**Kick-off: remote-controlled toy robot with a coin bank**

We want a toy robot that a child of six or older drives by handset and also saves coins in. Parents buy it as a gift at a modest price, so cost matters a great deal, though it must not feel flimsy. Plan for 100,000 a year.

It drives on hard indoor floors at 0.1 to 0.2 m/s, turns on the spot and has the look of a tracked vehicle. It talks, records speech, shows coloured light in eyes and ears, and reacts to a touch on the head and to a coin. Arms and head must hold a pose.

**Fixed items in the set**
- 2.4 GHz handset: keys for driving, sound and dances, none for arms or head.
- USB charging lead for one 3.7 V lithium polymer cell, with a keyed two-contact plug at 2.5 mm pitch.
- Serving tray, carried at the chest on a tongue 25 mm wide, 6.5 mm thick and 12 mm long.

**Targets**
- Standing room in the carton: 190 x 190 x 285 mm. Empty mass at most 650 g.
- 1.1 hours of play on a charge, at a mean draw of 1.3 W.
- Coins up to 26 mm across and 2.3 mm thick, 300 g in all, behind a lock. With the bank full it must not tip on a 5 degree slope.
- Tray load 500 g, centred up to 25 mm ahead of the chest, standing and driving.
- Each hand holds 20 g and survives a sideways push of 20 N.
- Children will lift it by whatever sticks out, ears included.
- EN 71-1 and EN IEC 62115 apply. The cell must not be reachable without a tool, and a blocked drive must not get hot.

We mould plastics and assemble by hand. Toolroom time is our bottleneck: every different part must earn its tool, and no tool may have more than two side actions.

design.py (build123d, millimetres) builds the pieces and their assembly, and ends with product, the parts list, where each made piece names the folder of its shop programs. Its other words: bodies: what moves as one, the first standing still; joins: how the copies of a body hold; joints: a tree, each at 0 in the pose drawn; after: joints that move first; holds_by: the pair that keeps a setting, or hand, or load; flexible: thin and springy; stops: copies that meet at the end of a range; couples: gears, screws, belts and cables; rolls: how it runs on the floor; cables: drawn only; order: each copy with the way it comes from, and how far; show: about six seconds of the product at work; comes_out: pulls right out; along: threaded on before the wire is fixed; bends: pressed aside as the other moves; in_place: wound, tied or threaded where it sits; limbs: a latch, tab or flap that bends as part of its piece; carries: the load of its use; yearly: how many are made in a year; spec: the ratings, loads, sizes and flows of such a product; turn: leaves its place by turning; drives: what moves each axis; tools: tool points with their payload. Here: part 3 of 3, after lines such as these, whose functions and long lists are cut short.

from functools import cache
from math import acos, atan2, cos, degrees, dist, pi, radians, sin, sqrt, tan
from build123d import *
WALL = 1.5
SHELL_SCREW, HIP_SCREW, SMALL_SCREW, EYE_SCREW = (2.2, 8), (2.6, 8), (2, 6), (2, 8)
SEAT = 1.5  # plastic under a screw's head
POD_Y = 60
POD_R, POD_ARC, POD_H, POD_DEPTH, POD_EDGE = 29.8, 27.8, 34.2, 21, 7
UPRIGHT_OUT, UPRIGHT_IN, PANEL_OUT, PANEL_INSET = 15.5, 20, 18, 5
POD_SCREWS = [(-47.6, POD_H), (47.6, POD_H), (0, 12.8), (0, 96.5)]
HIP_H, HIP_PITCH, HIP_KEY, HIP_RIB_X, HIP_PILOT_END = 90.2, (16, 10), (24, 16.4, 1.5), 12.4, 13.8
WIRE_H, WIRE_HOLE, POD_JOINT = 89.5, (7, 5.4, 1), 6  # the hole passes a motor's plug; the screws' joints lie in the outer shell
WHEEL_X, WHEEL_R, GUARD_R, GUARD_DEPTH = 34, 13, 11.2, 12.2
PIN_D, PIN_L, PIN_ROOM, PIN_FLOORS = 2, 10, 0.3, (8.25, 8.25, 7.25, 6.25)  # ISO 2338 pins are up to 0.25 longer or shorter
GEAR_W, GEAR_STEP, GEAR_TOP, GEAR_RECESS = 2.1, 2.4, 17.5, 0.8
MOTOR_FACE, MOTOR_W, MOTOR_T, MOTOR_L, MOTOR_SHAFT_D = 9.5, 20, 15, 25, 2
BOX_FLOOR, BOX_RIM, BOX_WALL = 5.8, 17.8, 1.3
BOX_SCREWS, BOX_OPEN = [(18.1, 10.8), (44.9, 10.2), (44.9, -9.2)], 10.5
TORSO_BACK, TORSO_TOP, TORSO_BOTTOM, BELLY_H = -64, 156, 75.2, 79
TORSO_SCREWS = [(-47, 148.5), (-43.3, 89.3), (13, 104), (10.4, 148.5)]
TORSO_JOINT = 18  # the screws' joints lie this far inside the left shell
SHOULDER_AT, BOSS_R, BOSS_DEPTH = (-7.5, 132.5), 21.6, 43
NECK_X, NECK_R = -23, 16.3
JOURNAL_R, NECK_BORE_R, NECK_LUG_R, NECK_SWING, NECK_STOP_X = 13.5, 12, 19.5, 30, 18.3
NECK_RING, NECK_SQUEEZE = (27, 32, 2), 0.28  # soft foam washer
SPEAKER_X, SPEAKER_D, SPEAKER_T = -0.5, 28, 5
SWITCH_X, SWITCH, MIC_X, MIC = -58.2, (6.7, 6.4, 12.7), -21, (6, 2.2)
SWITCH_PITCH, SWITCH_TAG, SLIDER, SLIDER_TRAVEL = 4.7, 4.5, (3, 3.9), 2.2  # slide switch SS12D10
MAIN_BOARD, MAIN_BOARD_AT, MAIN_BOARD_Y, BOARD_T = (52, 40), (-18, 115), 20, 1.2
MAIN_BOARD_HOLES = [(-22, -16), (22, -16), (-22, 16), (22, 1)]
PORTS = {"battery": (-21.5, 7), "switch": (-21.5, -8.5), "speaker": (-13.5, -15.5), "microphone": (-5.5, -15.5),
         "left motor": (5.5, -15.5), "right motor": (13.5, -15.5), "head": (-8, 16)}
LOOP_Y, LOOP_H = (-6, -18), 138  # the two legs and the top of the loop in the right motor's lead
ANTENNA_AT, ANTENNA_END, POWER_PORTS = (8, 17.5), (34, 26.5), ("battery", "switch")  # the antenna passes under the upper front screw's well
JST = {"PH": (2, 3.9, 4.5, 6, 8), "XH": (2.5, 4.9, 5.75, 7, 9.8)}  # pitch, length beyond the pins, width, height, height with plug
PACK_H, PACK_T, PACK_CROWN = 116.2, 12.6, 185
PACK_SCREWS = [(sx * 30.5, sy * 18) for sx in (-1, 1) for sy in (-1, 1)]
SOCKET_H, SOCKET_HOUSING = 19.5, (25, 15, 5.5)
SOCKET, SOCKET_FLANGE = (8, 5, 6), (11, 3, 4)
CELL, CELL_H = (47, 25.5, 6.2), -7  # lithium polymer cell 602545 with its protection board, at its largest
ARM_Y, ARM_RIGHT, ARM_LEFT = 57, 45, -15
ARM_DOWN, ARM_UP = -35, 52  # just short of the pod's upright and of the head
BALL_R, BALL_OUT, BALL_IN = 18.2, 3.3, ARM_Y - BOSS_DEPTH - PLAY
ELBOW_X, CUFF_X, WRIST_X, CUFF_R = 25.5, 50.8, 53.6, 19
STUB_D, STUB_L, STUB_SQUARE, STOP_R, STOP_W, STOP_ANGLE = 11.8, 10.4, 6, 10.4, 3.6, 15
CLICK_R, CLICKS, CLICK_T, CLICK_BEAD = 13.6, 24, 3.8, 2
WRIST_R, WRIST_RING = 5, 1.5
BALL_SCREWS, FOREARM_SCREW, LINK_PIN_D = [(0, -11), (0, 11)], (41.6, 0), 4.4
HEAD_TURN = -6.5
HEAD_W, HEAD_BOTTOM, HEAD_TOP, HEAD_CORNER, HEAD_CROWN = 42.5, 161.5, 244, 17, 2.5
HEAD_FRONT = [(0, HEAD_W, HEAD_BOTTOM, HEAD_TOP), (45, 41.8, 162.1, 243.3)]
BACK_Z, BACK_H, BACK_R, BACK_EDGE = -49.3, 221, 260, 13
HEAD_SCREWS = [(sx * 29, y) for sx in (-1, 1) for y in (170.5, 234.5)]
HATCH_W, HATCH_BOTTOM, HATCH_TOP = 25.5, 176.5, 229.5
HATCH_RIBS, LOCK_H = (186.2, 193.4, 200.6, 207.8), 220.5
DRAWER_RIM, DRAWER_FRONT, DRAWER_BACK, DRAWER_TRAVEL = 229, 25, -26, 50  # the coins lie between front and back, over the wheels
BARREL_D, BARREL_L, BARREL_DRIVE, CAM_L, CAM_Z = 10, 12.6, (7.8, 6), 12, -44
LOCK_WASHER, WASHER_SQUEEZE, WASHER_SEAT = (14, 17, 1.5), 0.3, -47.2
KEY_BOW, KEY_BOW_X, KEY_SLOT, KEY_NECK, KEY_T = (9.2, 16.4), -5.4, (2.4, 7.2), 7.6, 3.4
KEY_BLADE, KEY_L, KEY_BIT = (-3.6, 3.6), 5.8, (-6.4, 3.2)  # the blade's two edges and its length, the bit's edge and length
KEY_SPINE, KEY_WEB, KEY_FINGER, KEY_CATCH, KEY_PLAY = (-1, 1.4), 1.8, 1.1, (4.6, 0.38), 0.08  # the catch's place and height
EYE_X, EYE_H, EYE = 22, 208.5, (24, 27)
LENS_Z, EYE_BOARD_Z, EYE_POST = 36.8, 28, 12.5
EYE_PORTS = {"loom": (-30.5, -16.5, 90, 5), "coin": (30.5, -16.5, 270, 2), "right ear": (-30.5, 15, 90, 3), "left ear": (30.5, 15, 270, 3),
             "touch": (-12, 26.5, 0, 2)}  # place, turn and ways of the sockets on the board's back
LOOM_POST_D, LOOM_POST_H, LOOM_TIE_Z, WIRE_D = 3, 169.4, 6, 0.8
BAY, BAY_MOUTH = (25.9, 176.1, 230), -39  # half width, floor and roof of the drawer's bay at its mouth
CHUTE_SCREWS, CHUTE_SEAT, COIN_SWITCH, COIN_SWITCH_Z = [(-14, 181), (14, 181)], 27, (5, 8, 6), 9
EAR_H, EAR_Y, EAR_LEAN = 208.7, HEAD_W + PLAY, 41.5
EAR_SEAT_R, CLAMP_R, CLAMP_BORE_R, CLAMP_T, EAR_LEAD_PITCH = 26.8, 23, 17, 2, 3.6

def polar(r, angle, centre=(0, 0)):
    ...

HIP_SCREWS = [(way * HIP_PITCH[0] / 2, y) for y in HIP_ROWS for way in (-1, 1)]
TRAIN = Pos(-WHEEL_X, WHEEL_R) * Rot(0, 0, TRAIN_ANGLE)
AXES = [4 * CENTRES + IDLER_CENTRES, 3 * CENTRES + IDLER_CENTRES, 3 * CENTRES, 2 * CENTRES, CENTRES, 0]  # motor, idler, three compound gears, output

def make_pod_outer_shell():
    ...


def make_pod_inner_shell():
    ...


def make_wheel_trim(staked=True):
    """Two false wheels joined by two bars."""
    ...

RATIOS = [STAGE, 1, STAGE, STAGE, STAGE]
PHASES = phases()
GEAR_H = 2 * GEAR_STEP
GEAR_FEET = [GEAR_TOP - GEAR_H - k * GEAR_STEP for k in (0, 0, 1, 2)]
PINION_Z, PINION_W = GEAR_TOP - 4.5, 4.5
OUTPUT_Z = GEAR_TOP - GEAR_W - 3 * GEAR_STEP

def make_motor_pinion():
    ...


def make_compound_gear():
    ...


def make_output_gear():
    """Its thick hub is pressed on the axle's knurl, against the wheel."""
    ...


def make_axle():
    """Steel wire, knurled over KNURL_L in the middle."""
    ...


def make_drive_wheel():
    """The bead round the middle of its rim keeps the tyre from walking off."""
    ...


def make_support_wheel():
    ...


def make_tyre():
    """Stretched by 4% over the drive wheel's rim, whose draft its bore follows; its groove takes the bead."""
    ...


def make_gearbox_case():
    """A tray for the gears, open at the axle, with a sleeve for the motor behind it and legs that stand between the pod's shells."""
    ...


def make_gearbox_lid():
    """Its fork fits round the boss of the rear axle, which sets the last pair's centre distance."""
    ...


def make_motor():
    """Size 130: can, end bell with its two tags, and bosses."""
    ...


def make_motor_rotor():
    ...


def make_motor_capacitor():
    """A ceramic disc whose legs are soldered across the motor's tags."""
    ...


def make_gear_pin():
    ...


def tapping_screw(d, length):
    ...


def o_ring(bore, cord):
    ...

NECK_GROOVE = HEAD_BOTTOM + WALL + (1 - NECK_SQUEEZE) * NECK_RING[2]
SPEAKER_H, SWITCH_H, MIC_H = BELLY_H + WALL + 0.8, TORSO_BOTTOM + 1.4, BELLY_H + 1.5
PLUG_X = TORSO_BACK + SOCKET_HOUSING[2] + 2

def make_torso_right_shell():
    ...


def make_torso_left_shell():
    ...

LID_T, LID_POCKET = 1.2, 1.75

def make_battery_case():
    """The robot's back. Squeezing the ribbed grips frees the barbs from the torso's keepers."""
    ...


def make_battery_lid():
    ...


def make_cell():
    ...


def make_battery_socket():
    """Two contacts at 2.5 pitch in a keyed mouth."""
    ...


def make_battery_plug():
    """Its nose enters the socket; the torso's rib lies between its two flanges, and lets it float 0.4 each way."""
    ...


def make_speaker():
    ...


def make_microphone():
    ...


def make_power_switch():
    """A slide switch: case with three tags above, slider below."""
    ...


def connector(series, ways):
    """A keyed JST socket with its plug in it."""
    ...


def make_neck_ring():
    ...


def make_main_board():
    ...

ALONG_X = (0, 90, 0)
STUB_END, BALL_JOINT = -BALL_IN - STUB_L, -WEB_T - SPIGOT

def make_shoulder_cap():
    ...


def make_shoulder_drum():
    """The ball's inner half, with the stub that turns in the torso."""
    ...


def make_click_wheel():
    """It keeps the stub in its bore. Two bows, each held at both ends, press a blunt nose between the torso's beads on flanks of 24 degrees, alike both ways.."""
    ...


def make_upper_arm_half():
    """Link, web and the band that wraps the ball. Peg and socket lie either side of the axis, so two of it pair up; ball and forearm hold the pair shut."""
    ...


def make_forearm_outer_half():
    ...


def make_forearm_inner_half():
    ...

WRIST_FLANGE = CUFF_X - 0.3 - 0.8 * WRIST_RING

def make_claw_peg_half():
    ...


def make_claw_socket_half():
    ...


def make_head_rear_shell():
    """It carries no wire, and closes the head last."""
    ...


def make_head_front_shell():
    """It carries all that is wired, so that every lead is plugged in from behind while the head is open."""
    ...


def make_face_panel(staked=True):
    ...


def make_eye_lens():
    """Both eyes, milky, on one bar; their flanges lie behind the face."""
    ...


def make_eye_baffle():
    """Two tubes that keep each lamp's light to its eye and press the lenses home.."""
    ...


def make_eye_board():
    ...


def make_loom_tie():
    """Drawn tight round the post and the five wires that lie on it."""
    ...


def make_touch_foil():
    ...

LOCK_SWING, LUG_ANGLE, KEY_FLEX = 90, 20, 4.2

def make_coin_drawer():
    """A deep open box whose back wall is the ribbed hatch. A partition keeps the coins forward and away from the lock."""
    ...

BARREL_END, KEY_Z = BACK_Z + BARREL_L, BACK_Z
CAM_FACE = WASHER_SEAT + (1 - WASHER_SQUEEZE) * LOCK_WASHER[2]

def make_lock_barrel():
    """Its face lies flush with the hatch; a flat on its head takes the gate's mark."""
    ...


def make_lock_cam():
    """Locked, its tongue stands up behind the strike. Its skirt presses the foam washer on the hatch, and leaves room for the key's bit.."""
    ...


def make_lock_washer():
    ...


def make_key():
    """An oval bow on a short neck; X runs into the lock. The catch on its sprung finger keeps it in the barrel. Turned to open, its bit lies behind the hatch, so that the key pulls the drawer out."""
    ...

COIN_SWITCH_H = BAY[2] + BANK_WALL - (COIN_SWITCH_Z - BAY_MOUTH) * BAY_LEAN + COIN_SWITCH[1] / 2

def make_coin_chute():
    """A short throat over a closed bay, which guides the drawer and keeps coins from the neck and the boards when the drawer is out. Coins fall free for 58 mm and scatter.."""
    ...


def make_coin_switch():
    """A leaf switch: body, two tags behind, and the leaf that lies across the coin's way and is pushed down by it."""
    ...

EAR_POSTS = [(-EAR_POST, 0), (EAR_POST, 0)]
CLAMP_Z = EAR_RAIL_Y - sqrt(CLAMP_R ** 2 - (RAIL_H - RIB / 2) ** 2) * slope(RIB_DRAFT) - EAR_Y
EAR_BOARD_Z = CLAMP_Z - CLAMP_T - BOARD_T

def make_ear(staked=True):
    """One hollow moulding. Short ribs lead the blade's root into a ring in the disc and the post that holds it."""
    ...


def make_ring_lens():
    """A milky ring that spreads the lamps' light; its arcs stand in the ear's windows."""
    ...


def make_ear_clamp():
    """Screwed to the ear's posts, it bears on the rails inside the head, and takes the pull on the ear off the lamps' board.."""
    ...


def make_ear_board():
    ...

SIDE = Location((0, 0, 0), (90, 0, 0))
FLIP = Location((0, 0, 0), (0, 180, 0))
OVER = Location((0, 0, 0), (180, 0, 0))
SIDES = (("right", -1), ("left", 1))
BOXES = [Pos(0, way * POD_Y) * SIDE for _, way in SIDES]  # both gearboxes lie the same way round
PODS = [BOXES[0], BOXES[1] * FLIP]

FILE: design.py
TRAINS = [p * TRAIN for p in BOXES]
MOTORS = [p * Pos(AXES[0], 0, MOTOR_FACE) * Rot(0, 0, 180) for p in TRAINS]
REAR_AXLES = [p * Pos(-WHEEL_X, WHEEL_R) for p in BOXES]
FRONT_AXLES = [p * Pos(WHEEL_X, WHEEL_R) for p in BOXES]
BOARD = SIDE * Pos(*MAIN_BOARD_AT, -MAIN_BOARD_Y)
PACK = Plane((TORSO_BACK - 0.1, 0, PACK_H), x_dir=(0, -1, 0), z_dir=(-1, 0, 0)).location
ARMS = [Plane((SHOULDER_AT[0], way * ARM_Y, SHOULDER_AT[1]), x_dir=(cos(radians(a)), 0, sin(radians(a))), z_dir=(0, way, 0)).location for way, a in ((-1, ARM_RIGHT), (1, ARM_LEFT))]
CLAWS = [ARMS[0], ARMS[1] * OVER]
HEAD = Pos(NECK_X, 0) * Rot(0, 0, HEAD_TURN) * Plane((0, 0, 0), x_dir=(0, 1, 0), z_dir=(1, 0, 0)).location
EARS = [HEAD * Plane((way * EAR_Y, EAR_H, 0), x_dir=(0, sin(radians(EAR_LEAN)), -cos(radians(EAR_LEAN))), z_dir=(way, 0, 0)).location for _, way in SIDES]
EYES = HEAD * Pos(0, EYE_H, EYE_BOARD_Z - BOARD_T)
EYE_SOCKETS = {name: EYES * Pos(x, y) * Rot(0, 0, turn) * FLIP for name, (x, y, turn, _) in EYE_PORTS.items()}
LOCK = HEAD * Pos(0, LOCK_H)
KEY = LOCK * Pos(0, 0, KEY_Z) * Rot(0, -90, 0)
CROWN_FALL = (HEAD_TOP - HEAD_FRONT[1][3]) / HEAD_FRONT[1][0]
FOIL = HEAD * Pos(0, HEAD_TOP - WALL) * Rot(degrees(CROWN_FALL), 0, 0) * Pos(0, 0, 6)

if __name__ == "__main__":
    shell_screw, hip_screw, small_screw, eye_screw = (tapping_screw(*s) for s in (SHELL_SCREW, HIP_SCREW, SMALL_SCREW, EYE_SCREW))
    pod_outer, pod_inner, trim = make_pod_outer_shell(), make_pod_inner_shell(), make_wheel_trim()
    gear_case, gear_lid, motor, rotor, capacitor = make_gearbox_case(), make_gearbox_lid(), make_motor(), make_motor_rotor(), make_motor_capacitor()
    pinion, compound, output, pin, axle = make_motor_pinion(), make_compound_gear(), make_output_gear(), make_gear_pin(), make_axle()
    drive_wheel, tyre, support_wheel = make_drive_wheel(), make_tyre(), make_support_wheel()
    drum, cap, click_wheel, upper_arm = make_shoulder_drum(), make_shoulder_cap(), make_click_wheel(), make_upper_arm_half()
    forearm_outer, forearm_inner = make_forearm_outer_half(), make_forearm_inner_half()
    claw_pegs, claw_sockets, wrist_ring = make_claw_peg_half(), make_claw_socket_half(), o_ring(2 * WRIST_R, WRIST_RING)

    ear, ring_lens, ear_clamp, ear_board = make_ear(), make_ring_lens(), make_ear_clamp(), make_ear_board()
    two_way, three_way, five_way, power = connector("PH", 2), connector("PH", 3), connector("PH", 5), connector("XH", 2)
    assembly = Compound(children=[
        SIDE * make_torso_right_shell(),  # Torso right shell-1
        SIDE * make_torso_left_shell(),  # Torso left shell-1
        *[SIDE * Pos(*at, SEAT - TORSO_JOINT) * shell_screw for at in TORSO_SCREWS],  # Torso screw
        BOARD * make_main_board(),  # Main board-1
        *[BOARD * Pos(*at, BOARD_T) * small_screw for at in MAIN_BOARD_HOLES],  # Board screw
        *[BOARD * Pos(*at, BOARD_T) * two_way for name, at in PORTS.items() if name not in ("head", "speaker", *POWER_PORTS)],  # Two-way connector
        BOARD * Pos(*PORTS["speaker"], BOARD_T) * three_way,  # Speaker connector-1
        *[BOARD * Pos(*PORTS[name], BOARD_T) * power for name in POWER_PORTS],  # Power connector
        BOARD * Pos(*PORTS["head"], BOARD_T) * five_way,  # Loom connector-1
        Pos(SPEAKER_X, 0, SPEAKER_H) * make_speaker(),  # Speaker-1
        Pos(MIC_X, 0, MIC_H) * make_microphone(),  # Microphone-1
        Pos(SWITCH_X, 0, SWITCH_H) * make_power_switch(),  # Power switch-1
        Pos(PLUG_X - TORSO_BACK + 0.1, 0, SOCKET_H) * PACK * make_battery_plug(),  # Battery plug-1
        PACK * make_battery_case(),  # Battery case-1
        PACK * make_battery_lid(),  # Battery lid-1
        PACK * Pos(0, CELL_H, LID_T) * make_cell(),  # Cell-1
        PACK * Pos(0, SOCKET_H, -SOCKET_HOUSING[2]) * make_battery_socket(),  # Battery socket-1
        *[PACK * Pos(*at, LID_POCKET) * FLIP * small_screw for at in PACK_SCREWS],  # Battery screw
        *[p * pod_outer for p in PODS],  # Pod outer shell
        *[p * FLIP * pod_inner for p in PODS],  # Pod inner shell
        *[p * Pos(0, POD_H, POD_DEPTH) * trim for p in PODS],  # Wheel trim
        *[p * FLIP * Pos(*at, SEAT - POD_JOINT) * shell_screw for p in PODS for at in POD_SCREWS],  # Pod screw
        *[p * FLIP * Pos(*at, UPRIGHT_IN + HIP_KEY[2] + SEAT) * hip_screw for p in PODS for at in HIP_SCREWS],  # Hip screw
        *[p * gear_case for p in TRAINS],  # Gearbox case
        *[p * gear_lid for p in TRAINS],  # Gearbox lid
        *[p * Pos(*at, BOX_FLOOR) * FLIP * small_screw for p in TRAINS for at in BOX_SCREWS],  # Gearbox screw
        *[p * motor for p in MOTORS],  # Motor
        *[p * rotor for p in MOTORS],  # Motor rotor
        *[p * Pos(MOTOR_T / 2 + 1.6, 0, 2.7 - MOTOR_L) * capacitor for p in MOTORS],  # Motor capacitor
        *[p * Pos(AXES[0], 0, PINION_Z) * pinion for p in TRAINS],  # Motor pinion
        *[p * Pos(x, 0, z) * pin for p in TRAINS for x, z in zip(AXES[1:], PIN_FLOORS)],  # Gear pin
        *[p * Pos(x, 0, z) * Rot(0, 0, a) * compound for p in TRAINS for x, z, a in zip(AXES[1:], GEAR_FEET, PHASES[1:])],  # Compound gear
        *[p * Pos(0, 0, OUTPUT_Z) * Rot(0, 0, PHASES[-1]) * output for p in TRAINS],  # Output gear
        *[p * axle for p in REAR_AXLES + FRONT_AXLES],  # Axle
        *[p * drive_wheel for p in REAR_AXLES],  # Drive wheel
        *[p * tyre for p in REAR_AXLES],  # Tyre
        *[p * support_wheel for p in FRONT_AXLES],  # Support wheel
        *[p * drum for p in ARMS],  # Shoulder drum
        *[p * cap for p in ARMS],  # Shoulder cap
        *[p * Pos(*at, BALL_JOINT - SEAT) * FLIP * shell_screw for p in ARMS for at in BALL_SCREWS],  # Shoulder screw
        *[p * Pos(0, 0, STUB_END) * click_wheel for p in ARMS],  # Click wheel
        *[p * Pos(0, 0, STUB_END - CLICK_T) * FLIP * hip_screw for p in ARMS],  # Click screw
        *[p * q * upper_arm for p in ARMS for q in (Pos(), OVER)],  # Upper arm half
        *[p * forearm_outer for p in ARMS],  # Forearm outer half
        *[p * OVER * forearm_inner for p in ARMS],  # Forearm inner half
        *[p * OVER * Pos(*FOREARM_SCREW, SEAT) * shell_screw for p in ARMS],  # Forearm screw
        *[p * claw_pegs for p in CLAWS],  # Claw peg half
        *[p * claw_sockets for p in CLAWS],  # Claw socket half
        *[p * Pos(WRIST_FLANGE + 0.4 * WRIST_RING, 0) * Rot(*ALONG_X) * wrist_ring for p in CLAWS],  # Wrist ring
        Pos(NECK_X, 0, NECK_GROOVE + NECK_SQUEEZE * NECK_RING[2] / 2) * make_neck_ring(),  # Neck ring-1
        HEAD * make_head_rear_shell(),  # Head rear shell-1
        HEAD * make_head_front_shell(),  # Head front shell-1
        *[HEAD * Pos(*at, -SEAT) * FLIP * shell_screw for at in HEAD_SCREWS],  # Head screw
        HEAD * make_face_panel(),  # Face panel-1
        HEAD * make_eye_lens(),  # Eye lens-1
        HEAD * make_eye_baffle(),  # Eye baffle-1
        EYES * make_eye_board(),  # Eye board-1
        *[EYES * Pos(0, y) * FLIP * eye_screw for y in (-EYE_POST, EYE_POST)],  # Eye screw
        EYE_SOCKETS["loom"] * five_way,  # Loom connector-2
        *[EYE_SOCKETS[f"{side} ear"] * three_way for side, _ in SIDES],  # Ear connector
        *[EYE_SOCKETS[name] * two_way for name in ("coin", "touch")],  # Sensor connector
        HEAD * Pos(0, LOOM_POST_H, LOOM_TIE_Z) * make_loom_tie(),  # Loom tie-1
        FOIL * make_touch_foil(),  # Touch foil-1
        HEAD * make_coin_chute(),  # Coin chute-1
        HEAD * Pos(0, COIN_SWITCH_H, COIN_SWITCH_Z) * make_coin_switch(),  # Coin switch-1
        *[HEAD * Pos(*at, CHUTE_SEAT) * FLIP * small_screw for at in CHUTE_SCREWS],  # Chute screw
        HEAD * make_coin_drawer(),  # Coin drawer-1
        LOCK * make_lock_barrel(),  # Lock barrel-1
        LOCK * make_lock_cam(),  # Lock cam-1
        LOCK * Pos(0, 0, CAM_FACE) * make_lock_washer(),  # Lock washer-1
        LOCK * Pos(0, 0, BARREL_END + 1.3) * small_screw,  # Cam screw-1
        KEY * make_key(),  # Key-1
        *[p * ear for p in EARS],  # Ear
        *[p * ring_lens for p in EARS],  # Ring lens
        *[p * Pos(0, 0, CLAMP_Z - CLAMP_T) * ear_clamp for p in EARS],  # Ear clamp
        *[p * Pos(0, 0, EAR_BOARD_Z) * ear_board for p in EARS],  # Ear board
        *[p * Pos(*at, EAR_BOARD_Z) * FLIP * eye_screw for p in EARS for at in EAR_POSTS],  # Ear screw
    ])


# ---------------------------------------------------------------- the product

def at(frame, *point):
    return [round(v, 3) for v in (frame * Pos(*point)).position]


def along(frame, *way):
    return [round(v, 5) for v in (frame * Pos(*way)).position - frame.position]


def copies(name, count, pair=0):
    """The copies of a piece, count to a side."""
    return [f"{name}-{pair * count + k + 1}" for k in range(count)]


def made(material, finish, *names, **more):
    return {n: {"folder": n.lower().replace(" ", "_"), "material": material, "finish": finish, **more} for n in names}


def screws(size, *names):
    return {n: {"bought": f"TAPPING {size[0]}x{size[1]}"} for n in names}


def unit(name, material, finish, grams):
    return {"bought": name, "material": material, "finish": finish, "grams": grams}


def put(names, way=None, travel=30):
    return {"put": [names] if isinstance(names, str) else names, **({"from": way, "travel": travel} if way else {})}


def group(name, *steps):
    return {"group": name, "steps": list(steps)}


def lead(d, colour, body, corners, first=None):
    """A cable through its corners, bent at 3.5 diameters; the first so many corners belong to the frame."""
    points = [Vector(*c) for c in corners]
    ways = [(b - a).normalized() for a, b in zip(points, points[1:])]
    stations = [(0, points[0], ways[0])]
    for k, (p, a, b) in enumerate(zip(points[1:], ways, ways[1:]), 1):
        leg = 3.5 * d * tan(radians(a.get_angle(b)) / 2)
        stations += [(k, p - a * leg, a), (k, p + b * leg, b)]
    stations.append((len(ways), points[-1], ways[-1]))
    return {"d": d, "finish": f"{colour} plastic", "through": [["frame" if k < (first or 0) else body, [round(v, 2) for v in p], [round(v, 3) for v in w]] for k, p, w in stations]}


def ribbon(d, colours, body, corners, spread, first=None):
    """Wires side by side; spread lists half the step from one to the next at each corner."""
    return [lead(d, colour, body, [Vector(*c) + Vector(*s) * (len(colours) - 1 - 2 * k) for c, s in zip(corners, spread)], first) for k, colour in enumerate(colours)]


def twin(d, body, corners, spread):
    return ribbon(d, ("red", "black"), body, corners, spread)


def port(name, out=0.0):
    return at(BOARD, *PORTS[name], BOARD_T + JST["XH" if name in POWER_PORTS else "PH"][-1] + out)


def eye_port(name, out=0.0):
    """In the head's coordinates, so far behind the plug."""
    x, y = EYE_PORTS[name][:2]
    return x, EYE_H + y, EYE_BOARD_Z - BOARD_T - JST["PH"][-1] - out


def head_ribbon(colours, corners, spread):
    return ribbon(WIRE_D, colours, "head", [at(HEAD, *c) for c in corners], [along(HEAD, *s) for s in spread])


def motor_leads(k):
    """The right one has a loop in the torso, so that it is plugged into the board while the halves stand apart."""
    side, way = SIDES[k]
    tag = at(MOTORS[k], MOTOR_T / 2 + 1.2, 0, 2.3 - MOTOR_L)
    (x, _, z), (up, down) = port(f"{side} motor"), LOOP_Y
    loop = [(x, up, z), (x, up, LOOP_H), (0, down, LOOP_H), (0, down, WIRE_H)]
    start = [port(f"{side} motor")] + ([port(f"{side} motor", 8), (x, 2.8, WIRE_H + 1), (0, 14, WIRE_H)] if way > 0 else loop)
    turn = at(MOTORS[k], 20, 0, 2.3 - MOTOR_L)
    drop = [(0, way * (POD_Y - 1), WIRE_H), (0, way * (POD_Y - 1), 78), (turn[0], tag[1], 62), turn, tag]
    return twin(1, "frame", start + drop, [(1, 0, 0)] * (len(start) + 3) + [(1, 0, -3), along(MOTORS[k], 0, 3.5, 0)])


def ear_lead(k):
    """Green runs from the first pad of the ear's board to the first pin of its plug; the right ribbon takes half a twist for it."""
    side, way = SIDES[k]
    plug, (dz, dy) = f"{side} ear", polar(EAR_LEAD_PITCH / 2, EAR_LEAN)
    bend, behind = Vector(eye_port(plug)[0], EAR_H, 0), Vector(eye_port(plug, 6))
    corners = [(way * (EAR_Y + EAR_BOARD_Z), EAR_H, 0), bend, (bend + behind) / 2, behind, eye_port(plug)]
    midway = (0.6, 0, 0) if way < 0 else (0, -1, 1)
    return head_ribbon(("green", "red", "blue"), corners, [(0, -dy, dz), (0, -dy, dz), midway, (0, -way, 0.4 * way), (0, -way, 0)])


def coin_lead():
    """Over the bay and down its side: long enough to be plugged in before the chute goes into the head."""
    tags, side = COIN_SWITCH_Z + COIN_SWITCH[2] + 2.3, BAY[0] + 2.3
    corners = [(0, COIN_SWITCH_H, tags), (0, COIN_SWITCH_H, tags + 4.5), (8, COIN_SWITCH_H, tags + 4.5), (8, COIN_SWITCH_H, 6), (23.5, BAY[2] + 3, 6), (side, BAY[2] - 0.5, 6),
               (side, EYE_H - 6, 6), eye_port("coin", 6), eye_port("coin")]
    return head_ribbon(("red", "black"), corners, [(0, 1.5, 0), (0, 1, 0), (0, 0.5, 0), (0, 0.5, 0), (0, 0, 0.5), (0, 0, 0.5), (0, 0, 0.5), (0, 1, 0.4), (0, 1, 0)])


def foil_lead():
    """One wire, on the first pin of its plug."""
    x, y, z = Vector(eye_port("touch")) + Vector(JST["PH"][0] / 2, 0, 0)
    return lead(WIRE_D, "yellow", "head", [at(FOIL, x, -0.1, 4), at(HEAD, x, y, z - 8.8), at(HEAD, x, y, z)])


def loom():
    """From the main board up the neck, along its post and round the drawer's bay to the eye board. Its free plug stands out of the neck until the head goes on."""
    on_post, (x, y, z) = LOOM_POST_H + (LOOM_POST_D + WIRE_D) / 2 + 0.15, eye_port("loom", 6)
    head = [(0, on_post, -4), (0, on_post, z), (x + 8.5, on_post, z), (x, on_post + 5.5, z), (x, y, z), eye_port("loom")]
    steps = [(-0.42, 0, 0), (-0.42, 0, -0.42), (0, 0, -0.42), (0, 0, -0.42), (0, 1, -0.42), (0, 1, 0)]
    corners = [port("head"), port("head", 10), (NECK_X - 5, 0, 148), *[at(HEAD, *c) for c in head]]
    spread = [(-1, 0, 0), (-1, 0, 0), (-0.2, -0.45, 0), *[along(HEAD, *s) for s in steps]]
    return ribbon(WIRE_D, ("red", "black", "green", "yellow", "blue"), "head", corners, spread, 3)


def pod_steps(k):
    side, way = SIDES[k]
    n, out, back, right, left = k + 1, [0, way, 0], [0, -way, 0], [0, -1, 0], [0, 1, 0]
    return [
        group(f"{side} drive axle", put(f"Axle-{n}"), put(f"Drive wheel-{n}", left), put(f"Tyre-{n}", left)),
        group(f"{side} support axle", put(f"Axle-{n + 2}"), put(f"Support wheel-{n}", left)),
        group(f"{side} gearbox", put(f"Gearbox case-{n}"), put([f"Motor-{n}", f"Motor rotor-{n}"], left, 40), put(f"Motor capacitor-{n}", along(MOTORS[k], 1, 0, 0)),
              put(f"Motor pinion-{n}", right), put(f"@{side} drive axle", left, 45), put(f"Output gear-{n}", right), put(copies("Gear pin", 4, k), right),
              *[put(gear, right) for gear in copies("Compound gear", 4, k)[::-1]], put(f"Gearbox lid-{n}", right), put(copies("Gearbox screw", 3, k), left)),
        group(f"{side} pod", put(f"Pod outer shell-{n}"), put(f"Wheel trim-{n}", out), put(f"@{side} gearbox", back, 45), put(f"@{side} support axle", back, 45),
              put(f"Pod inner shell-{n}", back), put(copies("Pod screw", 4, k), back, 40))]


def arm_steps(k):
    side, way = SIDES[k]
    n, out, back = k + 1, [0, way, 0], [0, -way, 0]
    upper, upper_inner = copies("Upper arm half", 2, k)
    return [
        group(f"{side} claw", put(f"Claw socket half-{n}"), put(f"Claw peg half-{n}", [0, -1, 0]), {"put": [f"Wrist ring-{n}"], "in_place": "opened"}),
        group(f"{side} upper arm", put(upper_inner), put(upper, out)),
        group(f"{side} arm", put(f"Forearm inner half-{n}"), put(f"@{side} upper arm", out), put(f"@{side} claw", out, 40), put(f"Forearm outer half-{n}", out),
              put(f"Forearm screw-{n}", back), put(f"Shoulder cap-{n}", out), put(f"Shoulder drum-{n}", back), put(copies("Shoulder screw", 2, k), back))]


def side_steps(k):
    side, way = SIDES[k]
    out, back = [0, way, 0], [0, -way, 0]
    return [put(f"Torso {side} shell-1"), put(f"@{side} pod", out), put(copies("Hip screw", 4, k), back, 70),
            put(f"@{side} arm", out), put(f"Click wheel-{k + 1}", back, 45), put(f"Click screw-{k + 1}", back, 45)]


def ear_steps(k):
    n, inward = k + 1, along(EARS[k], 0, 0, -1)
    return group(f"{SIDES[k][0]} ear", put(f"Ear-{n}"), put(f"Ring lens-{n}", inward), put(f"Ear clamp-{n}", inward),
                 put(f"Ear board-{n}", inward), put(copies("Ear screw", 2, k), inward))


AHEAD, BEHIND, RIGHT = along(HEAD, 0, 0, 1), along(HEAD, 0, 0, -1), [0, -1, 0]
WHITE, BLACK = "#f3f1f2 plastic", "#1b1d1d plastic"
MOTOR = "130 DC motor with knurled shaft, 3.7 V, 9000 rpm, 0.15 A running, 2.2 mN m and 1 A at stall"
CONNECTORS = [*copies("Two-way connector", 3), "Speaker connector-1", *copies("Power connector", 2), "Loom connector-1"]
EYE_CONNECTORS = ["Loom connector-2", *copies("Ear connector", 2), *copies("Sensor connector", 2)]
STAGES = ("idler", "first gear", "second gear", "third gear")

bodies, joints, couples, stops, joins = {"frame": []}, [], [], [], []
for k, (side, way) in enumerate(SIDES):
    n, pose, torso = k + 1, (ARM_RIGHT, ARM_LEFT)[k], f"Torso {side} shell-1"
    gears, uppers, fores = copies("Compound gear", 4, k), copies("Upper arm half", 2, k), [f"Forearm outer half-{n}", f"Forearm inner half-{n}"]
    shafts = [f"{side} {name}" for name in ("rotor", *STAGES, "drive wheel")]
    wheels = [f"Motor pinion-{n}", *gears, f"Output gear-{n}"]
    bodies |= {shaft: [wheel_] for shaft, wheel_ in zip(shafts, wheels)}
    bodies[shafts[0]] += [f"Motor rotor-{n}"]
    bodies[shafts[-1]] += [f"Axle-{n}", f"Drive wheel-{n}", f"Tyre-{n}"]
    bodies[f"{side} support wheel"] = [f"Axle-{n + 2}", f"Support wheel-{n}"]
    bodies[f"{side} arm"] = [f"Shoulder drum-{n}", f"Shoulder cap-{n}", f"Click wheel-{n}", f"Click screw-{n}", f"Forearm screw-{n}", *copies("Shoulder screw", 2, k), *uppers, *fores]
    bodies[f"{side} claw"] = [f"Claw peg half-{n}", f"Claw socket half-{n}", f"Wrist ring-{n}"]
    places = [*[at(TRAINS[k], x, 0, GEAR_TOP - GEAR_H) for x in AXES[:-1]], at(REAR_AXLES[k], 0, 0, 0), at(FRONT_AXLES[k], 0, 0, 0)]
    for shaft, place in zip([*shafts, f"{side} support wheel"], places):
        joints.append({"name": shaft, "type": "hinge", "on": "frame", "moves": shaft, "at": place, "axis": [0, 1, 0]})
    couples += [{"follows": shafts[s], "drive": shafts[s + 1], "ratio": -ratio, "between": wheels[s:s + 2]} for s, ratio in enumerate(RATIOS)][::-1]
    joints += [{"name": f"{side} shoulder", "type": "hinge", "on": "frame", "moves": f"{side} arm", "at": at(ARMS[k], 0, 0, -BALL_IN - STUB_L / 2), "axis": RIGHT,
                "range": [ARM_DOWN - pose, ARM_UP - pose], "holds_by": [f"Click wheel-{n}", torso]},
               {"name": f"{side} wrist", "type": "hinge", "on": f"{side} arm", "moves": f"{side} claw", "at": at(ARMS[k], CUFF_X + 1, 0, 0), "axis": along(ARMS[k], 1, 0, 0),
                "holds_by": [f"Wrist ring-{n}", fores[0]]}]
    stops += [{"joint": f"{side} shoulder", "at": end - pose, "between": [f"Shoulder drum-{n}", torso]} for end in (ARM_DOWN, ARM_UP)]
    joins += [[a, b, "press"] for a, b in ((f"Motor pinion-{n}", f"Motor rotor-{n}"), (f"Output gear-{n}", f"Axle-{n}"), (f"Drive wheel-{n}", f"Axle-{n}"),
                                           (f"Tyre-{n}", f"Drive wheel-{n}"), (f"Support wheel-{n}", f"Axle-{n + 2}"), uppers)]
    joins += [[a, b, "stake"] for a, b in ((f"Wheel trim-{n}", f"Pod outer shell-{n}"), (f"Ear-{n}", f"Ring lens-{n}"))]
    joins += [[f"Claw peg half-{n}", f"Claw socket half-{n}", "glue"], [f"Motor capacitor-{n}", f"Motor-{n}", "solder"], ["Battery case-1", torso, "snap"]]

product = {
    "name": "Remote-controlled coin bank toy robot",
    "yearly": 100000,
    "pieces": {
        **made("ABS", WHITE, "Torso right shell", "Torso left shell", "Battery case", "Battery lid", "Shoulder drum", "Shoulder cap", "Forearm outer half", "Forearm inner half",
               "Head rear shell", "Head front shell", "Coin chute", "Coin drawer", "Lock cam", "Key", "Eye baffle"),
        **made("ABS", BLACK, "Pod outer shell", "Pod inner shell", "Gearbox case", "Gearbox lid", "Drive wheel", "Support wheel", "Upper arm half", "Claw peg half",
               "Claw socket half", "Ear clamp"),
        **made("ABS", WHITE, "Wheel trim", set=True),
        **made("ABS", BLACK, "Ear", set=True),
        **made("PS", BLACK, "Face panel", set=True),
        **made("PS", "#bfe6ff plastic", "Eye lens"),
        **made("PS", "#4fe39a plastic", "Ring lens"),
        **made("acetal (POM)", WHITE, "Motor pinion", "Compound gear", "Output gear", "Lock barrel"),
        **made("acetal (POM)", WHITE, "Click wheel", flexible=True),
        **made("TPE", "black rubber", "Tyre"),
        **made("cold-heading steel C10C", "nickel", "Axle"),
        **made("FR4", "green", "Main board", "Eye board", "Ear board"),
        **screws(SHELL_SCREW, "Torso screw", "Pod screw", "Head screw", "Shoulder screw", "Forearm screw"),
        **screws(HIP_SCREW, "Hip screw", "Click screw"),
        **screws(SMALL_SCREW, "Board screw", "Battery screw", "Gearbox screw", "Chute screw", "Cam screw"),
        **screws(EYE_SCREW, "Eye screw", "Ear screw"),
        "Gear pin": {"bought": f"ISO2338 {PIN_D}x{PIN_L}"},
        "Wrist ring": {"bought": f"ORING {2 * WRIST_R}x{WRIST_RING}"},
        "Neck ring": unit("soft PU foam washer {} x {} x {}, 20 kPa at 30%".format(*NECK_RING), "foam", "black rubber", 0.03),
        "Lock washer": unit("self-adhesive EVA foam washer {} x {} x {}".format(*LOCK_WASHER), "foam", "black rubber", 0.02),
        "Motor": unit(MOTOR, "steel", "zinc steel", 16),
        "Motor rotor": unit(MOTOR, "steel", "steel", 0.8),
        "Motor capacitor": unit("ceramic disc capacitor 100 nF 50 V", "ceramic", "#c87a3c plastic", 0.1),
        "Cell": unit("high-rate lithium polymer cell 602545, 3.7 V 500 mAh 10C, with 3 A protection board and thermistor", "aluminium", "aluminium", 14),
        "Battery socket": unit("keyed battery socket, 2 contacts at 2.5 mm, 3 A", "PA6", WHITE, 0.3),
        "Battery plug": unit("keyed panel plug, 2 contacts at 2.5 mm, 3 A", "PA6", WHITE, 0.4),
        "Two-way connector": unit("JST PH 2-way socket with plug, 2 A", "PA6", WHITE, 0.2),
        "Speaker connector": unit("JST PH 3-way socket with plug, 2 A", "PA6", WHITE, 0.3),
        "Power connector": unit("JST XH 2-way socket with plug, 3 A", "PA6", WHITE, 0.4),
        "Loom tie": {**unit("nylon cable tie 2.5 x 60", "PA6", WHITE, 0.1), "flexible": True},
        "Loom connector": unit("JST PH 5-way socket with plug, 2 A", "PA6", WHITE, 0.5),
        "Ear connector": unit("JST PH 3-way socket with plug, 2 A", "PA6", WHITE, 0.3),
        "Sensor connector": unit("JST PH 2-way socket with plug, 2 A", "PA6", WHITE, 0.2),
        "Power switch": unit("slide switch SS12D10, 3 A", "steel", "black plastic", 1.2),
        "Speaker": unit("speaker 28 mm, 8 ohm 1 W", "steel", "zinc steel", 5),
        "Microphone": unit("electret microphone 6 x 2.2", "aluminium", "aluminium", 0.2),
        "Coin switch": unit("leaf switch 12 V 50 mA, operating force 0.02 N", "PA6", "black plastic", 0.4),
        "Touch foil": unit("self-adhesive copper foil 36 x 20", "copper", "copper", 0.4),
    },
    "bodies": {
        **bodies,
        "head": ["Head rear shell-1", "Head front shell-1", "Face panel-1", "Eye lens-1", "Eye baffle-1", "Eye board-1", "Loom tie-1", "Touch foil-1", "Coin chute-1", "Coin switch-1",
                 *EYE_CONNECTORS, *copies("Head screw", 4), *copies("Ear screw", 4),
                 *[c for name in ("Eye screw", "Chute screw", "Ear", "Ring lens", "Ear clamp", "Ear board") for c in copies(name, 2)]],
        "drawer": ["Coin drawer-1"],
        "lock": ["Lock barrel-1", "Lock cam-1", "Lock washer-1", "Cam screw-1"],
        "key": ["Key-1"],
    },
    "joins": [
        *joins,
        *[[c, "Main board-1", "solder"] for c in CONNECTORS], *[[c, "Eye board-1", "solder"] for c in EYE_CONNECTORS],
        ["Face panel-1", "Head front shell-1", "stake"], ["Loom tie-1", "Head front shell-1", "tie"], ["Coin switch-1", "Coin chute-1", "glue"],
        ["Cell-1", "Battery lid-1", "glue"], ["Lock washer-1", "Lock cam-1", "glue"], ["Touch foil-1", "Head front shell-1", "glue"],
    ],
    "joints": [
        *joints,
        {"name": "neck", "type": "hinge", "on": "frame", "moves": "head", "at": [NECK_X, 0, HEAD_BOTTOM + WALL / 2], "axis": [0, 0, 1],
         "range": [-NECK_SWING - HEAD_TURN, NECK_SWING - HEAD_TURN], "holds_by": ["Neck ring-1", "Head front shell-1"]},
        {"name": "drawer", "type": "slide", "on": "head", "moves": "drawer", "at": at(HEAD, 0, HATCH_BOTTOM + 18, -20), "axis": BEHIND, "range": [0, DRAWER_TRAVEL],
         "after": {"lock": LOCK_SWING}, "comes_out": True},
        {"name": "lock", "type": "hinge", "on": "drawer", "moves": "lock", "at": at(LOCK, 0, 0, BACK_Z + 1), "axis": AHEAD, "range": [0, LOCK_SWING],
         "holds_by": ["Lock washer-1", "Coin drawer-1"]},
        # The key comes out only while the lock is shut, as its bit otherwise lies behind the hatch
        {"name": "key", "type": "slide", "on": "lock", "moves": "key", "at": at(LOCK, 0, 0, BACK_Z + 1), "axis": BEHIND, "range": [0, KEY_L + 1], "comes_out": True,
         "after": {"key finger": -KEY_FLEX}},
    ],
    "limbs": [{"name": "key finger", "of": "Key-1", "box": [[0.2, KEY_SPINE[1] + 0.5, -KEY_T], [KEY_L + 1, KEY_BLADE[1] + 1, KEY_T]],
               "at": at(KEY, 0.2, KEY_BLADE[1] - KEY_FINGER / 2, 0), "axis": along(KEY, 0, 0, 1), "range": [-KEY_FLEX, 0]}],
    "stops": [
        *stops,
        {"joint": "neck", "at": -NECK_SWING - HEAD_TURN, "between": ["Head front shell-1", "Torso right shell-1"]},
        {"joint": "neck", "at": NECK_SWING - HEAD_TURN, "between": ["Head front shell-1", "Torso left shell-1"]},
        {"joint": "drawer", "at": 0, "between": ["Coin drawer-1", "Coin chute-1"]},
        {"joint": "key", "at": 0, "between": ["Key-1", "Lock barrel-1"]},
        *[{"joint": "lock", "at": end, "between": ["Lock barrel-1", "Coin drawer-1"]} for end in (0, LOCK_SWING)],
    ],
    "couples": couples,
    "bends": [[f"Click wheel-{k + 1}", f"Torso {side} shell-1"] for k, (side, _) in enumerate(SIDES)],
    # At the wheel, through 81 to 1 at 59% efficiency (five meshes); the speed is that without load, 111 rpm or 0.15 m/s.
    # The peak is what the motor gives at the controller's limit of 0.6 A: 4.2 N at the tyre, more than it can grip.
    # The controller ramps every start, stop and reversal at 0.2 m/s2; with 3 N of coins the robot tips at 1.2 m/s2, or on a slope of 7 degrees.
    "drives": [{"joint": f"{side} drive wheel", "by": [f"Motor-{k + 1}", f"Motor rotor-{k + 1}"], "rated": 0.03, "peak": 0.055, "speed": 660} for k, (side, _) in enumerate(SIDES)],
    "rolls": {"along": [1, 0, 0], "wheels": [[f"{side} {kind} wheel", f"{piece}-{k + 1}"]
                                             for kind, piece in (("drive", "Tyre"), ("support", "Support wheel")) for k, (side, _) in enumerate(SIDES)]},
    "tools": [{"on": f"Claw peg half-{k + 1}", "at": at(ARMS[k], 72, 0, 0), "payload_kg": 0.02} for k in (0, 1)],

    # The cell's rail, 3.0 to 4.2 V, 0.35 A mean and 1.9 A at most (the cell gives 5 A), with both motors at their limit under full light and sound:
    #   cell, socket, plug, power switch and a resettable 1.5 A fuse feed the main board; the switch cuts the drives, and the cell's protection a short circuit;
    #     red is plus from the cell to the first pin of the board's socket, as it is for the microphone;
    #   each motor hangs on a bridge of four MOSFETs, by a 26 AWG pair through its hip. The controller reads the bridge's shunt and shortens its pulses to hold 0.6 A,
    #     so that a locked motor takes 1.3 W and stays under 70 C, and switches it off after a second;
    #   a five-core loom up the neck, plugged at both ends, takes the rail, 0.17 A at most, and lamp data to the eye board, and brings touch and coin signals back.
    # A regulator makes 3.0 V, 60 mA, for controller, sound memory and radio.
    # A small controller on the eye board dims the six LEDs of the eyes and the four of each ear, which run from the rail through resistors.
    #   The three-core ribbon of each ear, the coin switch's pair and the foil's wire are plugged into the eye board.
    "cables": [
        *twin(1, "frame", [at(PACK, x, y, z) for x, y, z in ((CELL[0] / 2, CELL_H, 4), (CELL[0] / 2 + 6, CELL_H, 4), (CELL[0] / 2 + 6, SOCKET_H - 9.5, 5), (0, SOCKET_H - 9.5, 5.8),
                                                             (0, SOCKET_H, 5.8), (0, SOCKET_H, SOCKET[2] + 1.2 - SOCKET_HOUSING[2]))],
              [along(PACK, *s) for s in ((0, -1, 0), (0.6, -0.6, 0), (0.6, 0.6, 0), (0.6, 0.6, 0), (1.25, 0, 0), (1.25, 0, 0))]),
        *twin(1, "frame", [(PLUG_X + 4, 0, PACK_H + SOCKET_H), (port("battery")[0], 0, PACK_H + SOCKET_H), port("battery", 9), port("battery")],
              [(0, -1.25, 0), (-1, -1.25, 0), (-1, -1.25, 0), (-1.25, 0, 0)]),
        *twin(1, "frame", [(SWITCH_X, -SWITCH_PITCH / 2, SWITCH_H + SWITCH[1] + SWITCH_TAG - 0.2), (SWITCH_X, -SWITCH_PITCH / 2, 98), port("switch", 9.3), port("switch")],
              [(0, SWITCH_PITCH / 2, 0), (0, 1.5, 0), (1, 1.5, 0), (1, 0, 0)]),
        *twin(WIRE_D, "frame", [(SPEAKER_X - 5, -3, SPEAKER_H + SPEAKER_T), (SPEAKER_X - 5, -3, 93), (-18, -6, 94), port("speaker", 12), port("speaker")],
              [(0, -1, 0), (0, -1, 0), (0, -1, 0), (-1.6, -0.6, 0), (-2, 0, 0)]),
        *twin(WIRE_D, "frame", [(MIC_X, 0, MIC_H + MIC[1]), (MIC_X, 0, 90), port("microphone", 8), port("microphone")], [(-1, 0, 0)] * 4),
        *motor_leads(0), *motor_leads(1),
        lead(WIRE_D, "white", "frame", [at(BOARD, *ANTENNA_AT, BOARD_T), at(BOARD, *ANTENNA_AT, 6), at(BOARD, *ANTENNA_END, 6)]),  # 31 mm antenna, open at its end
        *loom(), *ear_lead(0), *ear_lead(1), *coin_lead(), foil_lead(),
    ],
    "order": [
        *pod_steps(0), *pod_steps(1), *arm_steps(0), *arm_steps(1), ear_steps(0), ear_steps(1),
        group("right side", *side_steps(0)),
        group("board", put("Main board-1"), put(CONNECTORS, RIGHT)),
        group("chute", put("Coin chute-1"), put("Coin switch-1", AHEAD)),
        group("eye board", put("Eye board-1"), put(EYE_CONNECTORS, BEHIND)),
        group("face", put("Face panel-1"), put("Eye lens-1", BEHIND), put("Eye baffle-1", BEHIND)),
        group("front of head", put("Head front shell-1"), put("Touch foil-1", BEHIND, 40), put("@face", AHEAD), put("@eye board", BEHIND, 50), put(copies("Eye screw", 2), BEHIND, 40),
              put("@right ear", BEHIND, 70), put("@left ear", BEHIND, 70)),
        group("cam", put("Lock cam-1"), put("Lock washer-1", BEHIND)),
        group("drawer", put("Coin drawer-1"), put("Lock barrel-1", BEHIND), {"put": ["@cam"], "path": [along(HEAD, 0, 0, BARREL_L - 0.5), [0, 0, 30]]}, put("Cam screw-1", AHEAD, 70)),
        group("back of head", put("Head rear shell-1"), put("@drawer", AHEAD, 60)),
        group("battery", put("Battery lid-1"), put(["Battery socket-1", "Cell-1"], [-1, 0, 0]), put("Battery case-1", [-1, 0, 0]), put(copies("Battery screw", 4), [1, 0, 0])),
        *side_steps(1),
        put("@board", RIGHT, 40), put(copies("Board screw", 4), RIGHT, 40), put(["Speaker-1", "Microphone-1", "Power switch-1", "Battery plug-1"], RIGHT),
        # The right motor's lead is plugged into the board before the right side goes home
        put("@right side", RIGHT, 45), put(copies("Torso screw", 3), RIGHT, 70),
        {"put": ["Torso screw-4"], "path": [[0, -60, 0], [-0.8, -2, -0.8], [-14, 0, 14], [0, -25, 0]]}, {"put": ["Neck ring-1"], "in_place": "opened"},
        {**put("@front of head", [*polar(1, HEAD_TURN + NECK_SWING), 0], 40), "turn": {"at": [NECK_X, 0, HEAD_BOTTOM], "axis": [0, 0, 1], "angle": NECK_SWING}},
        # The loom and the coin switch are plugged into the eye board while the head is open behind
        {"put": ["Loom tie-1"], "in_place": "tied"}, put("@chute", BEHIND, 75), put(copies("Chute screw", 2), BEHIND, 75),
        put("@back of head", BEHIND, 80), put(copies("Head screw", 4), BEHIND, 60), put("Key-1", BEHIND), put("@battery", [-1, 0, 0]),
    ],
    "show": [
        {"light": True, "seconds": 0.3},
        {"move": {"roll": 120}, "seconds": 1.2},
        {"move": {"right shoulder": -60, "left shoulder": 60, "neck": 30, "right wrist": 180, "left wrist": 180}, "seconds": 1.2},
        {"move": {"right shoulder": 0, "left shoulder": 0, "neck": 0, "right wrist": 360, "left wrist": 360, "roll": 0}, "seconds": 1.2},
        {"move": {"lock": LOCK_SWING}, "seconds": 0.5},
        {"move": {"drawer": 40}, "seconds": 0.8},
        {"move": {"drawer": 0}, "seconds": 0.6},
        {"move": {"lock": 0}, "seconds": 0.4},
    ],
    "carries": [{"on": ["Torso right shell-1", "Torso left shell-1"], "newtons": 5}, {"on": ["Coin drawer-1"], "newtons": 3}],
    "spec": {"size": [None, 170, 257], "grams": 500, "volts": 3.7, "watts": 1.3, "run_hours": 1.1},
}
